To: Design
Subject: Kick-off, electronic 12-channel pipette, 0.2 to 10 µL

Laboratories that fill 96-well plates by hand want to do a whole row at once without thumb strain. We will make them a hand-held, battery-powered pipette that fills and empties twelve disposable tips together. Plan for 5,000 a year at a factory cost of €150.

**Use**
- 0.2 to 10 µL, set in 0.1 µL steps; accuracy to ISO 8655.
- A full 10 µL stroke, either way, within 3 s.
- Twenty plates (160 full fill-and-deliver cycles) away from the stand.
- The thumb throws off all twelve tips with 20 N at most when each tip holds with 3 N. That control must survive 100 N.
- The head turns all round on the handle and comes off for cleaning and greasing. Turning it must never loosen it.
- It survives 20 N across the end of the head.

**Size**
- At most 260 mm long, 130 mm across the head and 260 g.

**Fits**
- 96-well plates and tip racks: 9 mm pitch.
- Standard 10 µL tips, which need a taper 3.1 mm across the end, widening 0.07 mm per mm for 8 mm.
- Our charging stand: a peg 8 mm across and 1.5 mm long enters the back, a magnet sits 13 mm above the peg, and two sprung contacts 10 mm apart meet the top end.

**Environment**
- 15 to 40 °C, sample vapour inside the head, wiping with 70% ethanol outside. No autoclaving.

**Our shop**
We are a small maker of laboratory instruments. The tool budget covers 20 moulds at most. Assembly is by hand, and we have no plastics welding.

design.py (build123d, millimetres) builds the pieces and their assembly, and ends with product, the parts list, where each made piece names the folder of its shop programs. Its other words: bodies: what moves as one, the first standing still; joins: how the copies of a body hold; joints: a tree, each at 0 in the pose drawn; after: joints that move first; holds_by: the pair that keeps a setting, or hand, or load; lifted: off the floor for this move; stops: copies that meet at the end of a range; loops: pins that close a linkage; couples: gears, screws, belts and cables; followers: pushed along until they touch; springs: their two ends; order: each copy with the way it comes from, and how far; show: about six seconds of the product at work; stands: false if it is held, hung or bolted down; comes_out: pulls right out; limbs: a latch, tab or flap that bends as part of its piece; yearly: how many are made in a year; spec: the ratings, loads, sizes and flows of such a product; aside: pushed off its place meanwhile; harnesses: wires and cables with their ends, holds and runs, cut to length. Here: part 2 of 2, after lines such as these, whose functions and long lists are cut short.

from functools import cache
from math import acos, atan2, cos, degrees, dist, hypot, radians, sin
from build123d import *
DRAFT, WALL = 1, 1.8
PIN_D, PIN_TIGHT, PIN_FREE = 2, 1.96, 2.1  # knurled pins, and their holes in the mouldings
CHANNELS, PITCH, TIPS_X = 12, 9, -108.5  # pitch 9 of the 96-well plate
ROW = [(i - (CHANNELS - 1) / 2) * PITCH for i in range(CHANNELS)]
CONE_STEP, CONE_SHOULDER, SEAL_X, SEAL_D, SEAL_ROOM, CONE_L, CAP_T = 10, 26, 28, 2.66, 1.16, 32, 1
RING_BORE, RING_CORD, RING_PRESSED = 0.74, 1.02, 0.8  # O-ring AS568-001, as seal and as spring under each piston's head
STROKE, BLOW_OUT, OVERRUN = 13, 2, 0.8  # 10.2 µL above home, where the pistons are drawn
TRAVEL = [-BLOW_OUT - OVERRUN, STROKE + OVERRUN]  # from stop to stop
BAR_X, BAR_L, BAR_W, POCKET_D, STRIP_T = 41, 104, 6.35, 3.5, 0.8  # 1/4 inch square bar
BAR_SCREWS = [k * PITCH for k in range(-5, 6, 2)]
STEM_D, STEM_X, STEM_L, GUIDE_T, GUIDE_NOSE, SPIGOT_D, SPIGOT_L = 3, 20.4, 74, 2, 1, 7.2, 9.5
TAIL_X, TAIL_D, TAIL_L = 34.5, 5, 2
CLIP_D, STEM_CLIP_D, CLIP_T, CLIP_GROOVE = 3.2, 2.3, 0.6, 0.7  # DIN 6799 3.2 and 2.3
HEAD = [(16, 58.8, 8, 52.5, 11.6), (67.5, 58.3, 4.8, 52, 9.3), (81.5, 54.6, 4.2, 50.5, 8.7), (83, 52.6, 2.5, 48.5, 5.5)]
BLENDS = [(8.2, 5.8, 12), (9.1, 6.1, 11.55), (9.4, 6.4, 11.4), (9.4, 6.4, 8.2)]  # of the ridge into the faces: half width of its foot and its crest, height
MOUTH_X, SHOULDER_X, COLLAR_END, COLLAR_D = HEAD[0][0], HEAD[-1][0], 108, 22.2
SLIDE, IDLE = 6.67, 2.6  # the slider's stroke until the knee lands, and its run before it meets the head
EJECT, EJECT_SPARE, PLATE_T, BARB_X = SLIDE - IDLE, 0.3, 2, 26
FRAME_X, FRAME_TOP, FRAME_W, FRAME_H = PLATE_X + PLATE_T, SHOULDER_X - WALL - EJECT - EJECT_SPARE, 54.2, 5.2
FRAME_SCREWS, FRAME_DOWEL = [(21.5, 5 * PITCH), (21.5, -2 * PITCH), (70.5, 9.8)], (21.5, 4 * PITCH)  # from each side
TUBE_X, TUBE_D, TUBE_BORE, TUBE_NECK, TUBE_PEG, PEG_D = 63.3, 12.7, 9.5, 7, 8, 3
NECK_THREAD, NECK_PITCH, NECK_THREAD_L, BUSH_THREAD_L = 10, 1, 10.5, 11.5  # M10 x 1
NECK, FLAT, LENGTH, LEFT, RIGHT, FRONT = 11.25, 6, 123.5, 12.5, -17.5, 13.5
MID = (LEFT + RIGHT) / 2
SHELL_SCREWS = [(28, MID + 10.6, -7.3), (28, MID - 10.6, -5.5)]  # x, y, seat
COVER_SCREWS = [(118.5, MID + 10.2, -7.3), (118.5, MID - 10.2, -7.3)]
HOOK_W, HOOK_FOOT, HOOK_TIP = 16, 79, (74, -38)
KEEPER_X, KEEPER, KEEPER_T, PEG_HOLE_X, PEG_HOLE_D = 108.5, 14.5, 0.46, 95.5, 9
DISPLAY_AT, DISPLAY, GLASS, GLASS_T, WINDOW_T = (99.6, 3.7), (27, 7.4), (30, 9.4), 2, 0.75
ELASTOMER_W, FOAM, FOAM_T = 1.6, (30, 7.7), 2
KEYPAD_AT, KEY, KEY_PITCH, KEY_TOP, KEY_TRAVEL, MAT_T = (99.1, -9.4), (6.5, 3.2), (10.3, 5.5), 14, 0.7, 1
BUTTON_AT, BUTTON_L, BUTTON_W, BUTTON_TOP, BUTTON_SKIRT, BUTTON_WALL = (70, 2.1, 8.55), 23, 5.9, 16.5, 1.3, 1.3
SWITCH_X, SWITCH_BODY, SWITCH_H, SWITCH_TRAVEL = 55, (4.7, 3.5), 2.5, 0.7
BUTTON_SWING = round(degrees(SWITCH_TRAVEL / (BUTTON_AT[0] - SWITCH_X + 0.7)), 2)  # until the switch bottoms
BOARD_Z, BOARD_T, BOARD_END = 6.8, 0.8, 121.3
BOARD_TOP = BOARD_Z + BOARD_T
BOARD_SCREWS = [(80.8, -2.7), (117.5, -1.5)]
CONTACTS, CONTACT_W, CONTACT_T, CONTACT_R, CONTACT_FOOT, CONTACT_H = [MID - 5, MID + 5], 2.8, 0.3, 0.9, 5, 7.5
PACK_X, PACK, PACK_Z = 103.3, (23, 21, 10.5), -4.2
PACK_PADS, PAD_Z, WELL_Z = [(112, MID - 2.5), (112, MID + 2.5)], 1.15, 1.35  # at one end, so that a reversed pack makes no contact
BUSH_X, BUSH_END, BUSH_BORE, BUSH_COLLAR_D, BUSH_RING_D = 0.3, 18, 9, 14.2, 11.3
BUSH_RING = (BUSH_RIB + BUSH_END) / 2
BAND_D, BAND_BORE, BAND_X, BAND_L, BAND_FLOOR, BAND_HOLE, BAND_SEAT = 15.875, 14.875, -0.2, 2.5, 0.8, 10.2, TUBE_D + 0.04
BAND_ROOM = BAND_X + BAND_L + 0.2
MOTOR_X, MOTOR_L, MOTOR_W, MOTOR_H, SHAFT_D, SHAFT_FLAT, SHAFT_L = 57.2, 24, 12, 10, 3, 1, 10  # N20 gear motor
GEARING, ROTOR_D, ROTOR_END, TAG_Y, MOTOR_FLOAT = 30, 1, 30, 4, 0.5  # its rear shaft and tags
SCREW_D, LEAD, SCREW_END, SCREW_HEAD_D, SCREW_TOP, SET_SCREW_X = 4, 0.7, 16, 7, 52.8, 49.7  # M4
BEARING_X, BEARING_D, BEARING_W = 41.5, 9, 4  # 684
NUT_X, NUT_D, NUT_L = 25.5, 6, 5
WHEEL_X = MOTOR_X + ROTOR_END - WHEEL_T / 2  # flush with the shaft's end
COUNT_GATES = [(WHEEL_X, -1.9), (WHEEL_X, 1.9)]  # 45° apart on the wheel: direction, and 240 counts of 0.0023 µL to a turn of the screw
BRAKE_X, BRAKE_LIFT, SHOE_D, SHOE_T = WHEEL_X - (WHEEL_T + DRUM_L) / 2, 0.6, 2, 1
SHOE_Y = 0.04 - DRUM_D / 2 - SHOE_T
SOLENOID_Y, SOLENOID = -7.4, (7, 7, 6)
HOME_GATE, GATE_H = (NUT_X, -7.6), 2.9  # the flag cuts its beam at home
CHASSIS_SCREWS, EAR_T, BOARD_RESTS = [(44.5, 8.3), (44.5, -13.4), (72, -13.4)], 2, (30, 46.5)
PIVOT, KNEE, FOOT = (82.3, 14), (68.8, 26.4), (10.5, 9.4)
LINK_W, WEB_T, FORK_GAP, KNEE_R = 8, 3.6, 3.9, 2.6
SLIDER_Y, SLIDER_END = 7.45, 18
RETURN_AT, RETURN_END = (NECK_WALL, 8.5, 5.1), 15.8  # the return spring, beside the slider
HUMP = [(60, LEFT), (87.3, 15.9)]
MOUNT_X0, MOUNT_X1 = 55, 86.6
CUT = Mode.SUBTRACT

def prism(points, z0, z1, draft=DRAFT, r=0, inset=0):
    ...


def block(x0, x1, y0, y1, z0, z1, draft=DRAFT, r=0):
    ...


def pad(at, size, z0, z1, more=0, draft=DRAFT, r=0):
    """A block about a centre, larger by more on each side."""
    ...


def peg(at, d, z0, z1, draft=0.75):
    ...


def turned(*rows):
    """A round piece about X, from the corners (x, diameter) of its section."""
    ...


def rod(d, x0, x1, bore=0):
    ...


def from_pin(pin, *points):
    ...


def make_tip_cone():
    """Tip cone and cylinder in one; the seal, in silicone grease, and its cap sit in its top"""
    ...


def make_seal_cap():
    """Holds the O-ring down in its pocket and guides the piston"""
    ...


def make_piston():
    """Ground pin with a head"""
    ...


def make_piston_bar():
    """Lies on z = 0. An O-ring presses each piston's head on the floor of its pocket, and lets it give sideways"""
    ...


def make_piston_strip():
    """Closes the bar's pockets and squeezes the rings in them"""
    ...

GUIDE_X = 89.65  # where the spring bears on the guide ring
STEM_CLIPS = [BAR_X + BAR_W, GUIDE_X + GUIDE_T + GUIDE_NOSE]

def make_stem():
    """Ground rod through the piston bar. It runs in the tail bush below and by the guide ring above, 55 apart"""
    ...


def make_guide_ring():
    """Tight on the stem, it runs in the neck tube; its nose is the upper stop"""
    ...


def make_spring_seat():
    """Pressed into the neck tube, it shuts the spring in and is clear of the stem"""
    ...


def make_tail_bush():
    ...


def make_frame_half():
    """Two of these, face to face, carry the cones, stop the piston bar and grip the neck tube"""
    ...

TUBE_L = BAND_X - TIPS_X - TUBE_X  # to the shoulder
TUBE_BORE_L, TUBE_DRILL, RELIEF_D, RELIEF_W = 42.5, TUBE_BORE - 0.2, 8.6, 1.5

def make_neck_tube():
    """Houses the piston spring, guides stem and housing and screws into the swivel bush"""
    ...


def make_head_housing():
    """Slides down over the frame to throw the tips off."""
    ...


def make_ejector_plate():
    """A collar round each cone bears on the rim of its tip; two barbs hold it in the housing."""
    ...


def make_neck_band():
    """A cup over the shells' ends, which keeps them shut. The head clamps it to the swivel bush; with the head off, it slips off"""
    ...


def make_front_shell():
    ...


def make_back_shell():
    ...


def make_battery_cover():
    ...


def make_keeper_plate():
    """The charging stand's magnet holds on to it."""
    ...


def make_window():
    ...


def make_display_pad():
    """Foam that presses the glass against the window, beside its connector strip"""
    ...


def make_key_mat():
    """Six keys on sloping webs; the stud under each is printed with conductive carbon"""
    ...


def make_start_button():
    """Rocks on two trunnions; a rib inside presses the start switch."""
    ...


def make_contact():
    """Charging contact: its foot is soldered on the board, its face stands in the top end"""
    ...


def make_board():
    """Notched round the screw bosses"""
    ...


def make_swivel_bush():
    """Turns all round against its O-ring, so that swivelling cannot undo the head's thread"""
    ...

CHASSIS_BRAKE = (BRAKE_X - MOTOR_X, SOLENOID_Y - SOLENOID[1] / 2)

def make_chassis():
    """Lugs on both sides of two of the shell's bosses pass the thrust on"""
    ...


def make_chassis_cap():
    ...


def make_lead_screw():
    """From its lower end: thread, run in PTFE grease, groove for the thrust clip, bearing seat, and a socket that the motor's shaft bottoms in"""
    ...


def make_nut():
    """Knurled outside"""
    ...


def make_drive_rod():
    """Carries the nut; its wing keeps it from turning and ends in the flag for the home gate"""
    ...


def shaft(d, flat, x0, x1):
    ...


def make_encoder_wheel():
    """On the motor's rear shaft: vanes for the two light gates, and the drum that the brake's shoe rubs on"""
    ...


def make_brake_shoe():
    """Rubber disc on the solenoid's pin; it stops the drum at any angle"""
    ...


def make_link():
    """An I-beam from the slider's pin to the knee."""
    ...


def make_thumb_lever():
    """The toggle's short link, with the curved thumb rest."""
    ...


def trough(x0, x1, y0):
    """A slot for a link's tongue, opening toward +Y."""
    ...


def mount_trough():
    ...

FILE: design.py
def make_lever_mount():
    """A black trough between the shells; its two flanges grip their wall."""
    (x0, y0), (x1, y1), floor, half = *HUMP, LEFT - WALL - 0.12, LINK_W / 2
    top = [(x1, y1 + 0.9), (x0, y0 + 0.9), (MOUNT_X0 - 1.5, y0 + 0.9)]
    with BuildPart() as part:
        add(prism(from_pin(PIVOT, (MOUNT_X0, floor - 0.5), (MOUNT_X1, floor - 0.5), (MOUNT_X1, y1 + 0.3), (x0, y0 + 0.4), (MOUNT_X0, y0 + 0.4)), 0, half))
        add(prism(from_pin(PIVOT, *[(x, y - 0.88) for x, y in top[::-1]], *top), 0, half + 1, 0.5))
        add(prism(from_pin(PIVOT, (MOUNT_X0 - 1, floor - 1.2), (MOUNT_X1 + 1, floor - 1.2), (MOUNT_X1 + 1, floor), (MOUNT_X0 - 1, floor)), 0, half + 1, 0.5))
        mirror(about=Plane.XY)
        add(mount_trough(), mode=CUT)
        add(peg((0, 0), PIN_TIGHT, -half, half, 0), mode=CUT)
    return part.part


def slider_trough():
    return trough(-2.5, 5.3, -3)


def make_slider():
    """Runs in the neck's slot, and meets the head's collar once the toggle has straightened enough to have leverage."""
    nose, heel, over, half = TIPS_X + COLLAR_END + IDLE, BAND_ROOM + SLIDE + 0.8, BAND_D / 2 + 0.4, LINK_W / 2
    with BuildPart() as part:
        add(prism(from_pin(FOOT, (nose, over), (heel - 1.4, over), (heel, SLIDER_Y), (SLIDER_END, SLIDER_Y), (SLIDER_END, NECK), (6.5, NECK), (6, 10.2), (nose, 10.2)), 0, half, 0.5))
        mirror(about=Plane.XY)
        for start, side in ((RETURN_END, 1), (FOOT[0] + 1.2, -1)):  # rails under the shells' wall; the return spring bears on the short one
            add(block(start - FOOT[0], SLIDER_END - FOOT[0] - 0.04, SLIDER_Y + 0.08 - FOOT[1], NECK - WALL - FOOT[1], half * side, (half + 1.7) * side, 0))
        add(slider_trough(), mode=CUT)
        add(peg((0, 0), PIN_TIGHT, -half, half, 0), mode=CUT)
    return part.part


# ---------------------------------------------------------------- springs and bought parts

SPRING_X = TUBE_X + GUIDE_T
PISTON_SPRING = dict(wire=0.9, outer=9.2, active_coils=17, free_length=60, fitted_length=GUIDE_X - SPRING_X)  # 13 to 23 N, against 4 N of drag in the greased seals
EJECTOR_SPRING = dict(wire=0.9, outer=14.8, active_coils=8, free_length=42, fitted_length=COLLAR_END - WALL - FRAME_TOP)
RETURN_SPRING = dict(wire=0.2, outer=2, active_coils=18, free_length=14.5, fitted_length=RETURN_END - RETURN_AT[0])


def spring(wire, outer, fitted_length, **_):
    return peg((0, 0), outer, 0, fitted_length, 0) - peg((0, 0), outer - 2 * wire, 0, fitted_length, 0)


def make_piston_spring():
    return spring(**PISTON_SPRING)


def make_ejector_spring():
    return spring(**EJECTOR_SPRING)


def make_return_spring():
    return spring(**RETURN_SPRING)


def along_z(shape):
    return Part() + shape.rotate(Axis.Y, -90)


def pan_screw(d, length, head_d, head_h, point):
    body = along_z(turned((-length, 0), (-length, point[0]), (point[1] - length, d), (0, d), (0, head_d), (head_h * 0.55, head_d), (head_h, head_d * 0.68), (head_h, 0)))
    return body - [pad((0, 0), size, head_h, head_h * 0.4, draft=0) for size in ((d, 0.4), (0.4, d))]


def tapping(length):
    return pan_screw(1.8, length, 3.4, 1.49, (0.4, 1.44))


def knurled_pin(length):
    return along_z(turned((0, 0), (0, 1.6), (0.2, PIN_D), (length - 2, PIN_D), (length - 1.7, PIN_D + 0.05), (length - 0.2, PIN_D + 0.05), (length, 1.6), (length, 0)))


def ring(d, bore, t):
    return along_z(rod(d, 0, t, bore))


def e_clip(groove, d):
    return ring(d, groove, CLIP_T) - prism([(0, -0.375 * groove), (4, -0.625 * groove), (4, 0.625 * groove), (0, 0.375 * groove)], 0, CLIP_T, 0)


def gear_motor():
    body = block(0, MOTOR_L, -MOTOR_W / 2, MOTOR_W / 2, -MOTOR_H / 2, MOTOR_H / 2, 0) - (rod(20, 9, MOTOR_L, MOTOR_W))
    tags = [block(MOTOR_L, MOTOR_L + 1.4, y - 0.15, y + 0.15, -0.7, 0.7, 0) for y in (-TAG_Y, TAG_Y)]
    return body + rod(4, -0.7, 0) + rod(5, MOTOR_L, MOTOR_L + 1.2) + tags - rod(SHAFT_D + 0.06, -1, 5) - rod(ROTOR_D + 0.06, 10, ROTOR_END)


def battery_pack():
    cells = Pos(PACK_X - PACK[0] / 2, MID, PACK_Z) * Rot(0, 90, 0) * extrude(SlotOverall(PACK[1], PACK[2], rotation=90), PACK[0])
    return cells + [pad(at, (4, 3.5), 0, PAD_Z, draft=0) for at in PACK_PADS]


def battery_contact():
    """Drawn at its working height, 1 under its free one."""
    tip = PAD_Z - BOARD_Z
    return along_z(turned((0, 0), (0, 2), (-0.5, 2), (-0.5, 1.5), (tip + 0.8, 1.5), (tip + 0.8, 1), (tip + 0.2, 1), (tip, 0.6), (tip, 0)))


def light_gate():
    return pad((0, 0), (4.5, 2.6), 0, -GATE_H, draft=0) - pad((0, 0), (2, 3), -1, -GATE_H, draft=0)


# ---------------------------------------------------------------- pose and motion

REST = (TIPS_X + MOUTH_X, -BLENDS[0][2])
TILT = atan2(REST[1] - HOOK_TIP[1], HOOK_TIP[0] - REST[0])
POSE = Pos(0, 0, -REST[0] * sin(TILT) - REST[1] * cos(TILT)) * Rot(0, -degrees(TILT), 0)


def place(x=0, y=0, z=0, turn=(0, 0, 0)):
    return POSE * Pos(x, y, z) * Rot(*turn)


def at(x=0, y=0, z=0):
    return [round(v, 3) for v in place(x, y, z).position]


def way(x=0, y=0, z=0):
    return [round(v, 6) for v in Vector(x, y, z).rotate(Axis.Y, -degrees(TILT))]


def lever_angle(travel):
    """The short link's angle to the handle when the slider has moved so far."""
    dx, dy = PIVOT[0] - FOOT[0] + travel, PIVOT[1] - FOOT[1]
    a, b, c = dist(PIVOT, KNEE), dist(KNEE, FOOT), hypot(dx, dy)
    return degrees(acos((a * a + c * c - b * b) / (2 * a * c)) - atan2(dy, dx))


SQUEEZE = round(lever_angle(0) - lever_angle(SLIDE), 2)
UP, DOWN, OVER = (0, 90, 0), (0, -90, 0), (180, 0, 0)  # a piece's Z toward the top end, the tips, the back
GLASS_Z = FRONT - WALL - WINDOW_T - GLASS_T
ELASTOMER_AT = (DISPLAY_AT[0], DISPLAY_AT[1] + (GLASS[1] - ELASTOMER_W) / 2)

if __name__ == "__main__":
    cone, cap, piston, frame, contact = make_tip_cone(), make_seal_cap(), make_piston(), make_frame_half(), make_contact()
    seal, pin, gate = Torus((RING_BORE + RING_CORD) / 2, RING_CORD / 2), knurled_pin(LINK_W), light_gate()
    short, medium, long = tapping(5), tapping(9.5), tapping(13)
    bar_x, solenoid_y = TIPS_X + BAR_X, CHASSIS_BRAKE[1]
    assembly = Compound(children=[
        place() * make_front_shell(),  # Front shell-1
        place() * make_back_shell(),  # Back shell-1
        place() * make_battery_cover(),  # Battery cover-1
        place(KEEPER_X, MID, 0.05 - NECK) * make_keeper_plate(),  # Keeper plate-1
        *[place(*s, OVER) * long for s in SHELL_SCREWS + COVER_SCREWS],  # Shell screw
        place(*DISPLAY_AT, GLASS_Z + GLASS_T) * make_window(),  # Window-1
        place(*DISPLAY_AT, GLASS_Z) * pad((0, 0), GLASS, 0, GLASS_T, draft=0),  # Display-1
        place(*ELASTOMER_AT, BOARD_TOP) * pad((0, 0), (GLASS[0], ELASTOMER_W), 0, GLASS_Z - BOARD_TOP + 0.3, draft=0),  # Elastomer strip-1
        place(DISPLAY_AT[0], DISPLAY_AT[1] - (GLASS[1] - FOAM[1]) / 2, BOARD_TOP) * make_display_pad(),  # Display pad-1
        place(*KEYPAD_AT, BOARD_TOP) * make_key_mat(),  # Key mat-1
        place(*BUTTON_AT) * make_start_button(),  # Start button-1
        place(0, 0, BOARD_Z) * make_board(),  # Board-1
        *[place(*s, BOARD_Z, OVER) * short for s in BOARD_SCREWS],  # Board screw
        place(SWITCH_X, BUTTON_AT[1], BOARD_TOP) * (pad((0, 0), SWITCH_BODY, 0, 1.3, draft=0) - peg((0, 0), 1.9, 0.3, 2, 0)),  # Start switch-1
        place(SWITCH_X, BUTTON_AT[1], BOARD_TOP) * peg((0, 0), 1.8, 0.3 + SWITCH_TRAVEL, SWITCH_H, 0),  # Switch plunger-1
        place(*COUNT_GATES[0], BOARD_Z) * gate,  # Light gate-1
        place(*COUNT_GATES[1], BOARD_Z) * gate,  # Light gate-2
        place(*HOME_GATE, BOARD_Z, (0, 0, 90)) * gate,  # Light gate-3
        *[place(LENGTH - 0.25, y, BOARD_TOP) * contact for y in CONTACTS],  # Charging contact
        *[place(*p, BOARD_Z) * battery_contact() for p in PACK_PADS],  # Battery contact
        place() * battery_pack(),  # Battery pack-1
        place(MOTOR_X) * make_chassis(),  # Chassis-1
        place(MOTOR_X) * make_chassis_cap(),  # Chassis cap-1
        *[place(*s, -EAR_T, OVER) * medium for s in CHASSIS_SCREWS],  # Chassis screw
        place(MOTOR_X) * gear_motor(),  # Gear motor-1
        place(MOTOR_X) * (shaft(SHAFT_D, SHAFT_FLAT, -SHAFT_L, -1) + rod(SHAFT_D, -1, 5)),  # Motor shaft-1
        place(MOTOR_X) * rod(ROTOR_D, 10, ROTOR_END),  # Rotor shaft-1
        place(WHEEL_X) * make_encoder_wheel(),  # Encoder wheel-1
        place(SCREW_END) * make_lead_screw(),  # Lead screw-1
        place(SET_SCREW_X, 0, SHAFT_FLAT + 2.5) * along_z(turned((-2.5, 0), (-2.5, 1.5), (-2.25, 2), (0, 2), (0, 0))),  # Set screw-1
        place(BEARING_X, turn=UP) * ring(5.6, SCREW_D, BEARING_W),  # Bearing inner ring-1
        place(BEARING_X, turn=UP) * (ring(BEARING_D, 7.4, BEARING_W) + Pos(0, 0, 0.3) * ring(8, 5.7, BEARING_W - 0.6)),  # Bearing outer ring-1
        place(BEARING_X - CLIP_T, turn=UP) * e_clip(CLIP_D, 7),  # Clip-1
        place(NUT_X) * make_nut(),  # Nut-1
        place(NUT_X) * make_drive_rod(),  # Drive rod-1
        place(BRAKE_X, solenoid_y, 0, (0, 0, 90)) * (pad((0, 0), SOLENOID, -SOLENOID[2] / 2, SOLENOID[2] / 2, draft=0) - rod(2.06, -1 - BRAKE_LIFT, 4)),  # Brake solenoid-1
        place(BRAKE_X, solenoid_y, 0, (0, 0, 90)) * rod(SHOE_D, -1, SHOE_Y - solenoid_y),  # Brake pin-1
        place(BRAKE_X, SHOE_Y, 0, (-90, 0, 0)) * make_brake_shoe(),  # Brake shoe-1
        place(*PIVOT) * make_lever_mount(),  # Lever mount-1
        place(*PIVOT) * make_thumb_lever(),  # Thumb lever-1
        place(*FOOT) * make_link(),  # Link-1
        place(*FOOT) * make_slider(),  # Slider-1
        place(*RETURN_AT, UP) * make_return_spring(),  # Return spring-1
        *[place(*p, -LINK_W / 2) * pin for p in (PIVOT, KNEE, FOOT)],  # Toggle pin
        place(BUSH_X) * make_swivel_bush(),  # Swivel bush-1
        place(BAND_X) * make_neck_band(),  # Neck band-1
        place(BUSH_RING, turn=UP) * Torus(6, 0.5),  # Friction ring-1
        place(TIPS_X + TUBE_X) * make_neck_tube(),  # Neck tube-1
        *[place(TIPS_X, turn=(a, 0, 0)) * frame for a in (0, 180)],  # Frame half
        *[place(TIPS_X, turn=(a, 0, 0)) * Pos(*s, FRAME_H) * medium for a in (0, 180) for s in FRAME_SCREWS],  # Frame screw
        *[place(TIPS_X, y) * cone for y in ROW],  # Tip cone
        *[place(TIPS_X + SEAL_X + SEAL_ROOM / 2, y, 0, UP) * seal for y in ROW],  # Piston seal
        *[place(TIPS_X + CONE_L, y) * cap for y in ROW],  # Seal cap
        *[place(bar_x + RING_PRESSED, y) * piston for y in ROW],  # Piston
        *[place(bar_x + RING_PRESSED / 2, y, 0, UP) * seal for y in ROW],  # Head ring
        place(bar_x, turn=UP) * make_piston_bar(),  # Piston bar-1
        place(bar_x - STRIP_T, turn=UP) * make_piston_strip(),  # Piston strip-1
        *[place(bar_x - STRIP_T, y, 0, DOWN) * pan_screw(2, 4, 4, 1.6, (1.5, 0.24)) for y in BAR_SCREWS],  # Strip screw
        place(TIPS_X + STEM_X) * make_stem(),  # Stem-1
        place(TIPS_X + GUIDE_X) * make_guide_ring(),  # Guide ring-1
        place(TIPS_X + SPRING_X, turn=(0, 0, 180)) * make_spring_seat(),  # Spring seat-1
        place(TIPS_X + TAIL_X) * make_tail_bush(),  # Tail bush-1
        *[place(TIPS_X + x, turn=UP) * e_clip(STEM_CLIP_D, 6) for x in STEM_CLIPS],  # Stem clip
        place(TIPS_X + SPRING_X, turn=UP) * make_piston_spring(),  # Piston spring-1
        place(TIPS_X + FRAME_TOP, turn=UP) * make_ejector_spring(),  # Ejector spring-1
        place(TIPS_X) * make_head_housing(),  # Head housing-1
        place(TIPS_X) * make_ejector_plate(),  # Ejector plate-1
    ])


def made(folder, material, finish, **more):
    return {"folder": folder, "material": material, "finish": finish, **more}


def copies(name, count):
    return [f"{name}-{i + 1}" for i in range(count)]


def into_shell(*steps):
    """The handle is built face down, in its front shell."""
    return [{"put": put, "from": way(z=-1), "travel": 35} for put in steps]


def leads(name, socket, end, length, points, *wires):
    """Two wires (net, colour, the socket's pin) from a unit to the board. The motor's plug has two ways, the brake's three"""
    return {"name": name, "after": end["on"], "ends": {"board": {"board": "Board-1", "ref": socket, "after": "Chassis screw-3"}, "unit": end},
            "runs": [["unit", length, *[at(*p) for p in points], "board"]],
            "wires": [[net, f"unit.{k}", f"board.{pin}", f"AWG30 {colour}", 0.4] for k, (net, colour, pin) in enumerate(wires, 1)]}


def act(name, grip, where, curve, by, hold="Back shell-1", **move):
    span = {"from": curve[0][0], "to": curve[-1][0]} if "joint" in move else {}
    return {"act": name, **move, **span, "grip": grip, "at": where, "hold": hold, "by": by, "curve": curve, "source": "worked"}


IVORY, BLACK, DARK, STEEL = "#e6e1d3 plastic", "#2b2b2d plastic", "#6b6a70 plastic", "stainless steel"
MOTOR = "N20 gear motor 30:1 with rear shaft, 6 V 1000 rpm 2 W, stall torque 56 N mm"
BRAKE, SWITCH = "micro pull solenoid 5 V 0.5 W with return spring", "tact switch 4.7 x 3.5, 2.5 N, 0.7 travel"
O_RING = {"bought": f"ORING {RING_BORE}x{RING_CORD}", "material": "rubber FKM"}
CONES, SEALS, CAPS, PISTONS, RINGS = (copies(name, CHANNELS) for name in ("Tip cone", "Piston seal", "Seal cap", "Piston", "Head ring"))
STRIP_SCREWS = copies("Strip screw", len(BAR_SCREWS))
PER_MM, UNSCREW = 360 / LEAD, NECK_THREAD_L / NECK_PITCH * 360
KEY_X, KEY_Y, KEY_ARM = KEY_PITCH[0], KEY_PITCH[1] / 2, 20
KEY_SWING = round(degrees(KEY_TRAVEL / (KEY_ARM + 2)), 1)

product = {
    "name": "Electronic 12-channel pipette, 0.2 to 10 µL",
    "yearly": 5000,
    "pieces": {
        "Front shell": made("front_shell", "PC-ABS", IVORY),
        "Back shell": made("back_shell", "PC-ABS", IVORY),
        "Battery cover": made("battery_cover", "PC-ABS", IVORY),
        "Keeper plate": made("keeper_plate", "stainless steel 430", STEEL),
        "Window": made("window", "PC", "clear"),
        "Display pad": made("display_pad", "foam", "grey foam"),
        "Key mat": made("key_mat", "silicone", "#2b2b2d rubber"),
        "Start button": made("start_button", "PC-ABS", IVORY),
        "Board": made("board", "FR4", "green"),
        "Charging contact": made("contact", "phosphor bronze", "gold"),
        "Chassis": made("chassis", "PA6-GF30", BLACK),
        "Chassis cap": made("chassis_cap", "PA6-GF30", BLACK),
        "Encoder wheel": made("encoder_wheel", "acetal (POM)", BLACK),
        "Brake shoe": made("brake_shoe", "rubber NBR", "black rubber"),
        "Lead screw": made("lead_screw", "stainless steel 303", STEEL),
        "Nut": made("nut", "brass C360", "brass", threads=[{"male": False, "d": SCREW_D, "pitch": LEAD, "from": [0, 0, 0], "to": [-NUT_L, 0, 0]}]),
        "Drive rod": made("drive_rod", "acetal (POM)", BLACK),
        "Lever mount": made("lever_mount", "acetal (POM)", BLACK),
        "Thumb lever": made("thumb_lever", "PA6-GF30", BLACK),
        "Link": made("link", "acetal (POM)", BLACK),
        "Slider": made("slider", "acetal (POM)", BLACK),
        "Return spring": made("return_spring", "stainless steel 304", STEEL),
        "Swivel bush": made("swivel_bush", "brass C360", "brass", threads=[{"male": False, "d": NECK_THREAD, "pitch": NECK_PITCH, "from": [0, 0, 0], "to": [BUSH_THREAD_L, 0, 0]}]),
        "Neck band": made("neck_band", "stainless steel 303", STEEL),
        "Neck tube": made("neck_tube", "aluminium 6061-T6", "aluminium", threads=[{"male": True, "d": NECK_THREAD, "pitch": NECK_PITCH, "from": [TUBE_L + RELIEF_W, 0, 0], "to": [TUBE_L + NECK_THREAD_L, 0, 0]}]),
        "Frame half": made("frame_half", "PA6-GF30", BLACK),
        "Tip cone": made("tip_cone", "PVDF", DARK),
        "Seal cap": made("seal_cap", "PVDF", DARK),
        "Piston": made("piston", "stainless steel 316", STEEL),
        "Piston bar": made("piston_bar", "aluminium 6061-T6", "aluminium"),
        "Piston strip": made("piston_strip", "stainless steel 304", STEEL),
        "Stem": made("stem", "stainless steel 303", STEEL),
        "Guide ring": made("guide_ring", "acetal (POM)", "white plastic"),
        "Spring seat": made("spring_seat", "acetal (POM)", "white plastic"),
        "Tail bush": made("tail_bush", "phosphor bronze", "bronze"),
        "Piston spring": made("piston_spring", "stainless steel 304", STEEL),
        "Ejector spring": made("ejector_spring", "stainless steel 304", STEEL),
        "Head housing": made("head_housing", "PC-ABS", IVORY),
        "Ejector plate": made("ejector_plate", "acetal (POM)", DARK),
        "Shell screw": {"bought": "TAPPING 1.8x13"},
        "Chassis screw": {"bought": "TAPPING 1.8x9.5"},
        "Frame screw": {"bought": "TAPPING 1.8x9.5"},
        "Board screw": {"bought": "TAPPING 1.8x5"},
        "Strip screw": {"bought": "ISO7045 M2x4"},
        "Set screw": {"bought": "ISO4026 M2x2.5"},
        "Clip": {"bought": "DIN6799 3.2"},
        "Stem clip": {"bought": "DIN6799 2.3"},
        "Toggle pin": {"bought": "knurled pin 2 x 8", "finish": STEEL, "material": "stainless steel", "grams": 0.2},
        "Bearing inner ring": {"bought": "BEARING 684"},
        "Bearing outer ring": {"bought": "BEARING 684"},
        "Piston seal": O_RING,
        "Head ring": O_RING,
        "Friction ring": {"bought": "ORING 11x1", "material": "rubber NBR"},
        "Gear motor": {"bought": MOTOR, "finish": "zinc steel", "material": "steel", "grams": 9},
        "Motor shaft": {"bought": MOTOR, "finish": STEEL, "material": "steel", "grams": 1},
        "Rotor shaft": {"bought": MOTOR, "finish": STEEL, "material": "steel", "grams": 0.12},
        "Brake solenoid": {"bought": BRAKE, "finish": "zinc steel", "material": "steel", "grams": 1.5},
        "Brake pin": {"bought": BRAKE, "finish": STEEL, "material": "steel", "grams": 0.2},
        "Start switch": {"bought": SWITCH, "finish": BLACK, "material": "plastic", "grams": 0.1},
        "Switch plunger": {"bought": SWITCH, "finish": BLACK, "material": "plastic", "grams": 0.02},
        "Light gate": {"bought": "slotted photo interrupter 4.5 x 2.6 x 2.9, 1.2 V 5 mA", "finish": BLACK, "material": "plastic", "grams": 0.1},
        "Display": {"bought": "LCD display 8 characters, I2C, 3.3 V 0.001 W", "finish": "#8f9188 plastic", "material": "glass", "grams": 1.5},
        "Elastomer strip": {"bought": "elastomer connector strip 30 x 1.6", "finish": "grey rubber", "material": "silicone", "grams": 0.1},
        "Battery pack": {"bought": "NiMH battery pack 4.8 V 100 mAh with two contact pads", "finish": BLACK, "material": "steel", "grams": 14},
        "Battery contact": {"bought": "spring-loaded contact pin 2 A, 0.8 N, 1.4 stroke", "finish": "gold", "material": "brass", "grams": 0.06},
    },
    "bodies": {
        "handle": ["Front shell-1"],
        "spindle": ["Motor shaft-1", "Lead screw-1", "Set screw-1", "Bearing inner ring-1", "Clip-1"],
        "rotor": ["Rotor shaft-1", "Encoder wheel-1"],
        "rod": ["Drive rod-1", "Nut-1"],
        "brake": ["Brake pin-1", "Brake shoe-1"],
        "button": ["Start button-1"],
        "plunger": ["Switch plunger-1"],
        "lever": ["Thumb lever-1"],
        "link": ["Link-1", "Toggle pin-2"],
        "slider": ["Slider-1", "Toggle pin-3"],
        "bush": ["Swivel bush-1", "Neck band-1", "Friction ring-1"],
        "head": ["Neck tube-1", *copies("Frame half", 2), *copies("Frame screw", 6), *CONES, *SEALS, *CAPS, "Spring seat-1", "Tail bush-1", "Piston spring-1", "Ejector spring-1"],
        "bar": ["Piston bar-1", "Piston strip-1", *STRIP_SCREWS, "Stem-1", "Guide ring-1", *copies("Stem clip", 2), *PISTONS, *RINGS],
        "ejector": ["Head housing-1", "Ejector plate-1"],
    },
    "joins": [
        ["Keeper plate-1", "Battery cover-1", "glue"],
        ["Window-1", "Front shell-1", "glue"],  # all round, against splashes
        ["Brake shoe-1", "Brake pin-1", "glue"],
        *[[part, "Board-1", "solder"] for part in ("Start switch-1", *copies("Light gate", 3), *copies("Charging contact", 2), *copies("Battery contact", 2))],
        ["Encoder wheel-1", "Rotor shaft-1", "press"],
        ["Set screw-1", "Lead screw-1", "glue"],  # with thread locker
        ["Piston bar-1", "Stem-1", "press"],
        ["Guide ring-1", "Stem-1", "press"],
        ["Spring seat-1", "Neck tube-1", "press"],
        *[["Neck tube-1", half, "clamp"] for half in copies("Frame half", 2)],
        ["Nut-1", "Drive rod-1", "press"],
        ["Toggle pin-1", "Lever mount-1", "press"],
        ["Toggle pin-2", "Link-1", "press"],
        ["Toggle pin-3", "Slider-1", "press"],
        *[[cap, cone, "press"] for cap, cone in zip(CAPS, CONES)],
        ["Ejector plate-1", "Head housing-1", "snap"],
    ],
    "joints": [
        {"name": "brake", "type": "slide", "on": "handle", "moves": "brake", "at": at(WHEEL_X, SOLENOID_Y), "axis": way(y=-1), "range": [0, BRAKE_LIFT], "holds_by": ["Brake pin-1", "Brake solenoid-1"]},
        {"name": "motor", "type": "hinge", "on": "handle", "moves": "spindle", "at": at(BEARING_X), "axis": way(-1), "range": [x * PER_MM for x in TRAVEL], "after": {"brake": BRAKE_LIFT}},
        {"name": "rotor", "type": "hinge", "on": "handle", "moves": "rotor", "at": at(WHEEL_X), "axis": way(-1), "after": {"brake": BRAKE_LIFT}, "holds_by": ["Brake shoe-1", "Encoder wheel-1"]},
        {"name": "nut", "type": "slide", "on": "handle", "moves": "rod", "at": at(NUT_X), "axis": way(1), "range": TRAVEL},
        {"name": "start", "type": "hinge", "on": "handle", "moves": "button", "at": at(*BUTTON_AT), "axis": way(y=-1), "range": [0, BUTTON_SWING], "holds_by": "hand"},  # the switch's dome lifts it again
        {"name": "switch", "type": "slide", "on": "handle", "moves": "plunger", "at": at(SWITCH_X, BUTTON_AT[1], BOARD_TOP), "axis": way(z=-1), "range": [0, SWITCH_TRAVEL]},
        {"name": "lever", "type": "hinge", "on": "handle", "moves": "lever", "at": at(*PIVOT), "axis": way(z=1), "range": [0, SQUEEZE]},
        {"name": "knee", "type": "hinge", "on": "lever", "moves": "link", "at": at(*KNEE), "axis": way(z=1)},
        {"name": "slider", "type": "slide", "on": "handle", "moves": "slider", "at": at(*FOOT), "axis": way(-1), "range": [0, SLIDE]},
        {"name": "swivel", "type": "hinge", "on": "handle", "moves": "bush", "at": at(BUSH_RING), "axis": way(1), "range": [-180, 180], "holds_by": ["Friction ring-1", "Front shell-1"], "lifted": True},  # it has no stops; the ring rubs in both shells
        {"name": "head", "type": "screw", "on": "bush", "moves": "head", "at": at(BUSH_X), "axis": way(-1), "pitch": NECK_PITCH, "range": [0, UNSCREW], "comes_out": True, "lifted": True},
        {"name": "pistons", "type": "slide", "on": "head", "moves": "bar", "at": at(TIPS_X + BAR_X), "axis": way(1), "range": TRAVEL},
        {"name": "eject", "type": "slide", "on": "head", "moves": "ejector", "at": at(TIPS_X + COLLAR_END), "axis": way(-1), "range": [0, EJECT + EJECT_SPARE], "lifted": True},
    ],
    "limbs": [{"name": "key", "of": "Key mat-1", "box": [[KEY_X - 3.3, KEY_Y - 1.7, 0.6], [KEY_X + 3.3, KEY_Y + 1.7, 7]],
               "at": at(KEYPAD_AT[0] + KEY_X - KEY_ARM, KEYPAD_AT[1] + KEY_Y, BOARD_TOP + MAT_T), "axis": way(y=1), "range": [0, KEY_SWING]}],
    "loops": [{"between": ["link", "slider"], "at": at(*FOOT), "axis": way(z=1)}],
    "couples": [{"follows": "nut", "drive": "motor", "ratio": 1 / PER_MM, "between": ["Nut-1", "Lead screw-1"]},
                {"follows": "rotor", "drive": "motor", "ratio": GEARING, "between": ["Rotor shaft-1", "Motor shaft-1"]}],  # the gears are inside the bought motor
    "followers": [
        {"joint": "pistons", "between": ["Stem-1", "Drive rod-1"], "toward": 1},
        {"joint": "eject", "between": ["Head housing-1", "Slider-1"], "toward": -1},
        {"joint": "switch", "between": ["Switch plunger-1", "Start button-1"], "toward": -1},
    ],
    "stops": [
        {"joint": "nut", "at": TRAVEL[1], "between": ["Drive rod-1", "Chassis-1"]},
        {"joint": "pistons", "at": TRAVEL[1], "between": ["Guide ring-1", "Neck tube-1"]},
        {"joint": "pistons", "at": TRAVEL[0], "between": ["Piston strip-1", "Frame half-1"]},
        {"joint": "eject", "at": 0, "between": ["Ejector plate-1", "Frame half-1"]},
        {"joint": "eject", "at": EJECT + EJECT_SPARE, "between": ["Head housing-1", "Frame half-1"]},
        {"joint": "lever", "at": SQUEEZE, "between": ["Link-1", "Lever mount-1"]},
        {"joint": "slider", "at": 0, "between": ["Slider-1", "Front shell-1"]},
        {"joint": "start", "at": 0, "between": ["Start button-1", "Front shell-1"]},
        {"joint": "switch", "at": SWITCH_TRAVEL, "between": ["Switch plunger-1", "Start switch-1"]},
    ],
    "springs": [
        {"copy": "Piston spring-1", "from": ["head", at(TIPS_X + SPRING_X)], "to": ["bar", at(TIPS_X + GUIDE_X)]},
        {"copy": "Return spring-1", "from": ["handle", at(*RETURN_AT)], "to": ["slider", at(RETURN_END, *RETURN_AT[1:])]},
        {"copy": "Ejector spring-1", "from": ["head", at(TIPS_X + FRAME_TOP)], "to": ["ejector", at(TIPS_X + COLLAR_END - WALL)]},
    ],
    "order": [
        *[{"group": f"cylinder {k}", "steps": [{"put": [cone]}, {"put": [seal], "from": way(1), "travel": 6}, {"put": [cap], "from": way(1), "travel": 6}]}
          for k, (cone, seal, cap) in enumerate(zip(CONES, SEALS, CAPS))],
        {"group": "pistons", "steps": [
            {"put": ["Stem-1"]},
            {"put": ["Guide ring-1"], "from": way(1), "travel": 20},
            {"put": ["Stem clip-2"], "from": way(z=1), "travel": 10},
            {"put": ["Piston spring-1"], "from": way(-1), "travel": 75},
            {"put": ["Neck tube-1"], "from": way(1), "travel": 35},
            {"put": ["Spring seat-1"], "from": way(-1), "travel": 60},
            {"put": ["Stem clip-1"], "from": way(z=1), "travel": 10},
            {"put": ["Piston bar-1"], "from": way(-1), "travel": 30},
            *[{"put": put, "from": way(-1), "travel": 35} for put in (PISTONS, RINGS, ["Piston strip-1"], STRIP_SCREWS, ["Tail bush-1"], [f"@cylinder {k}" for k in range(CHANNELS)])]]},
        {"group": "head", "steps": [
            {"put": ["Frame half-2"]},
            {"put": ["@pistons"], "from": way(z=1), "travel": 20},
            {"put": ["Frame half-1"], "from": way(z=1), "travel": 15},
            {"put": copies("Frame screw", 6)[:3], "from": way(z=1), "travel": 15},
            {"put": copies("Frame screw", 6)[3:], "from": way(z=-1), "travel": 15},
            {"put": ["Ejector spring-1"], "from": way(1), "travel": 45},
            {"put": ["Head housing-1"], "from": way(1), "travel": 105},
            {"put": ["Ejector plate-1"], "from": way(-1), "travel": 32}]},
        {"group": "board", "steps": [
            {"put": ["Board-1"]},
            {"put": ["Start switch-1", "Switch plunger-1"], "from": way(z=1), "travel": 5},
            {"put": copies("Charging contact", 2), "from": way(z=1), "travel": 10},
            {"put": copies("Light gate", 3) + copies("Battery contact", 2), "from": way(z=-1), "travel": 5}]},
        {"group": "screw", "steps": [
            {"put": ["Lead screw-1"]},
            {"put": ["Bearing inner ring-1", "Bearing outer ring-1"], "from": way(-1), "travel": 32},
            {"put": ["Clip-1"], "from": way(z=1), "travel": 10}]},
        {"group": "rod", "steps": [{"put": ["Drive rod-1"]}, {"put": ["Nut-1"], "from": way(1), "travel": 10}]},

        {"group": "drive", "steps": [
            {"put": ["Gear motor-1", "Motor shaft-1", "Rotor shaft-1"]},
            {"put": ["Encoder wheel-1"], "from": way(1), "travel": 6},
            {"put": ["@screw"], "from": way(-1), "travel": 10},
            {"put": ["Set screw-1"], "from": way(z=1), "travel": 8},
            {"put": ["@rod"], "from": way(-1), "travel": 12}]},
        {"group": "toggle", "steps": [
            {"put": ["Lever mount-1"]},
            {"put": ["Thumb lever-1"], "from": way(y=1), "travel": 12},
            {"put": ["Toggle pin-1"], "from": way(z=1), "travel": 12},
            {"put": ["Link-1"], "from": way(-1), "travel": 10},
            {"put": ["Toggle pin-2"], "from": way(z=1), "travel": 12},
            {"put": ["Slider-1"], "from": way(y=-1), "travel": 10},
            {"put": ["Toggle pin-3"], "from": way(z=1), "travel": 12}]},
        {"group": "bush", "steps": [{"put": ["Swivel bush-1"]}, {"put": ["Friction ring-1"], "from": way(1), "travel": 4}]},
        {"group": "brake", "steps": [{"put": ["Brake solenoid-1", "Brake pin-1"]}, {"put": ["Brake shoe-1"], "from": way(y=1), "travel": 5}]},
        {"group": "cover", "steps": [{"put": ["Battery cover-1"]}, {"put": ["Keeper plate-1"], "from": way(z=-1), "travel": 5}]},
        {"put": ["Front shell-1"]},
        *into_shell(["Window-1"], ["Display-1"], ["Elastomer strip-1"], ["Display pad-1"], ["Key mat-1"], ["Start button-1"], ["@board"], copies("Board screw", 2),
                    ["Chassis-1"], ["@brake"]),
        {"put": ["@drive", "@bush"], "from": way(z=-1), "travel": 35, "aside": {"Brake pin-1": way(y=-BRAKE_LIFT), "Brake shoe-1": way(y=-BRAKE_LIFT)}},
        *into_shell(["Chassis cap-1"], copies("Chassis screw", 3), ["Return spring-1"], ["@toggle"], ["Back shell-1"], copies("Shell screw", 2), ["Battery pack-1"]),
        {"put": ["@cover"], "path": [way(1.5), way(z=-35)]},
        {"put": copies("Shell screw", 4)[2:], "from": way(z=-1), "travel": 20},
        {"put": ["Neck band-1"], "from": way(-1), "travel": 22},
        {"put": ["@head"], "from": way(-1), "travel": 32},
    ],
    "show": [
        {"move": {"key": KEY_SWING}, "seconds": 0.3},
        {"move": {"key": 0, "start": BUTTON_SWING, "brake": BRAKE_LIFT}, "seconds": 0.4},
        {"move": {"start": 0, "motor": STROKE * PER_MM}, "seconds": 1.6},
        {"move": {"start": BUTTON_SWING}, "seconds": 0.4},
        {"move": {"start": 0, "motor": -BLOW_OUT * PER_MM}, "seconds": 2.5},
        {"move": {"motor": 0}, "seconds": 0.4},
        {"move": {"brake": 0, "lever": SQUEEZE}, "seconds": 1},
        {"move": {"lever": 0}, "seconds": 0.8},
    ],
    "harnesses": [
        leads("Brake", "J3", {"on": "Brake solenoid-1", "by": "lead", "at": at(BRAKE_X - SOLENOID[0] / 2, CHASSIS_BRAKE[1]), "out": way(-1), "row": way(y=1)},
              30, [(77.5, -11, -2), (74, -12, -5), (67, -12, -5)], ("BRAKE", "blue", 1), ("VM", "red", 3)),
        leads("Motor", "J2", {"on": "Gear motor-1", "by": "solder", "at": at(MOTOR_X + MOTOR_L + 0.7, 0, -0.7), "out": way(z=-1), "row": way(y=1), "pitch": 2 * TAG_Y},
              48, [(79, -1, -7.8), (70, -4, -8), (61, -9, -6)], ("MOTOR1", "red", 1), ("MOTOR2", "black", 2)),
    ],
    "stands": False,
    "spec": {
        "size": [232, 118, None], "grams": 230, "volts": 4.8, "watts": 2.3,
        "mates": [["Tip cone-1", "tip cone 10"], ["Tip cone-1", "pitch 9"]],
        "wetted": ["Tip cone-1", "Piston-1", "Piston seal-1"], "meets": ["water", "ethanol"], "range_c": [15, 40],  # only the tips touch the liquid, these its vapour
        # 23 N of spring and up to 9 N of aged seals take 14 N mm; on the pack the motor stalls at 0.95 A and 32 N mm
        "work": [{"drive": "motor", "by": "motor", "out": "pistons", "travel": TRAVEL[1] - TRAVEL[0], "newtons": 32, "rated": 32},
                 {"drive": "lever", "by": "hand", "out": "eject", "travel": EJECT, "newtons": 36}],
        "loads": [{"on": "Tip cone-1", "newtons": 30, "way": way(1), "at": at(TIPS_X, ROW[0])}, {"on": "Head housing-1", "newtons": 20, "way": way(z=1), "at": at(REST[0], 0, REST[1])},
                  {"joint": "lever", "newtons": 100}, {"joint": "swivel", "newton_metres": 2}],
        "acts": [
            act("lift", "Front shell-1", at(45, MID, 0), [[0, 0], [1, 2.3], [50, 2.3]], ["weight"], mate="bench"),
            act("key press", "Key mat-1", at(KEYPAD_AT[0] + KEY_X, KEYPAD_AT[1] + KEY_Y - 0.5, KEY_TOP), [[0, 0], [0.5 * KEY_SWING, 1.8], [0.9 * KEY_SWING, 1], [KEY_SWING, 3]], ["silicone web"], joint="key"),
            act("turn head", "Head housing-1", at(TIPS_X + 50, HEAD[1][1]), [[0, 0], [1, 60], [4, 47], [180, 47]], [["Friction ring-1", shell] for shell in ("Front shell-1", "Back shell-1")], joint="swivel"),
            act("tip on", "Front shell-1", at(45, MID, 0), [[0, 0], [4.4, 0], [5, 60]], ["twelve tips wedge on the cones"], mate="tip 10"),
            act("start key press", "Start button-1", at(SWITCH_X - 3, BUTTON_AT[1], BUTTON_TOP), [[0, 0], [1.5, 2.1], [2, 1.2], [BUTTON_SWING, 3]], ["snap dome of the bought switch"], joint="start"),
            act("tip eject", "Thumb lever-1", at(72, 27), [[0, 0], [0.5, 0.5], [9.8, 0.7], [10.2, 3.7], [12.6, 3.7], [13, 14], [15.4, 4], [15.8, 13], [18.4, 4], [18.8, 12], [22, 3.4], [SQUEEZE - 0.5, 1.8], [SQUEEZE, 10]],
                ["Return spring-1", "Ejector spring-1", "twelve tips wedged on the cones, four at a time"], joint="lever"),
            act("unscrew head", "Head housing-1", at(TIPS_X + 50, HEAD[1][1]), [[0, 0], [5, 500], [20, 15], [UNSCREW, 8]], [["Neck tube-1", "Neck band-1"], ["Neck tube-1", "Swivel bush-1"]], joint="head"),  # with the pin in the lock hole
        ],
    },
}
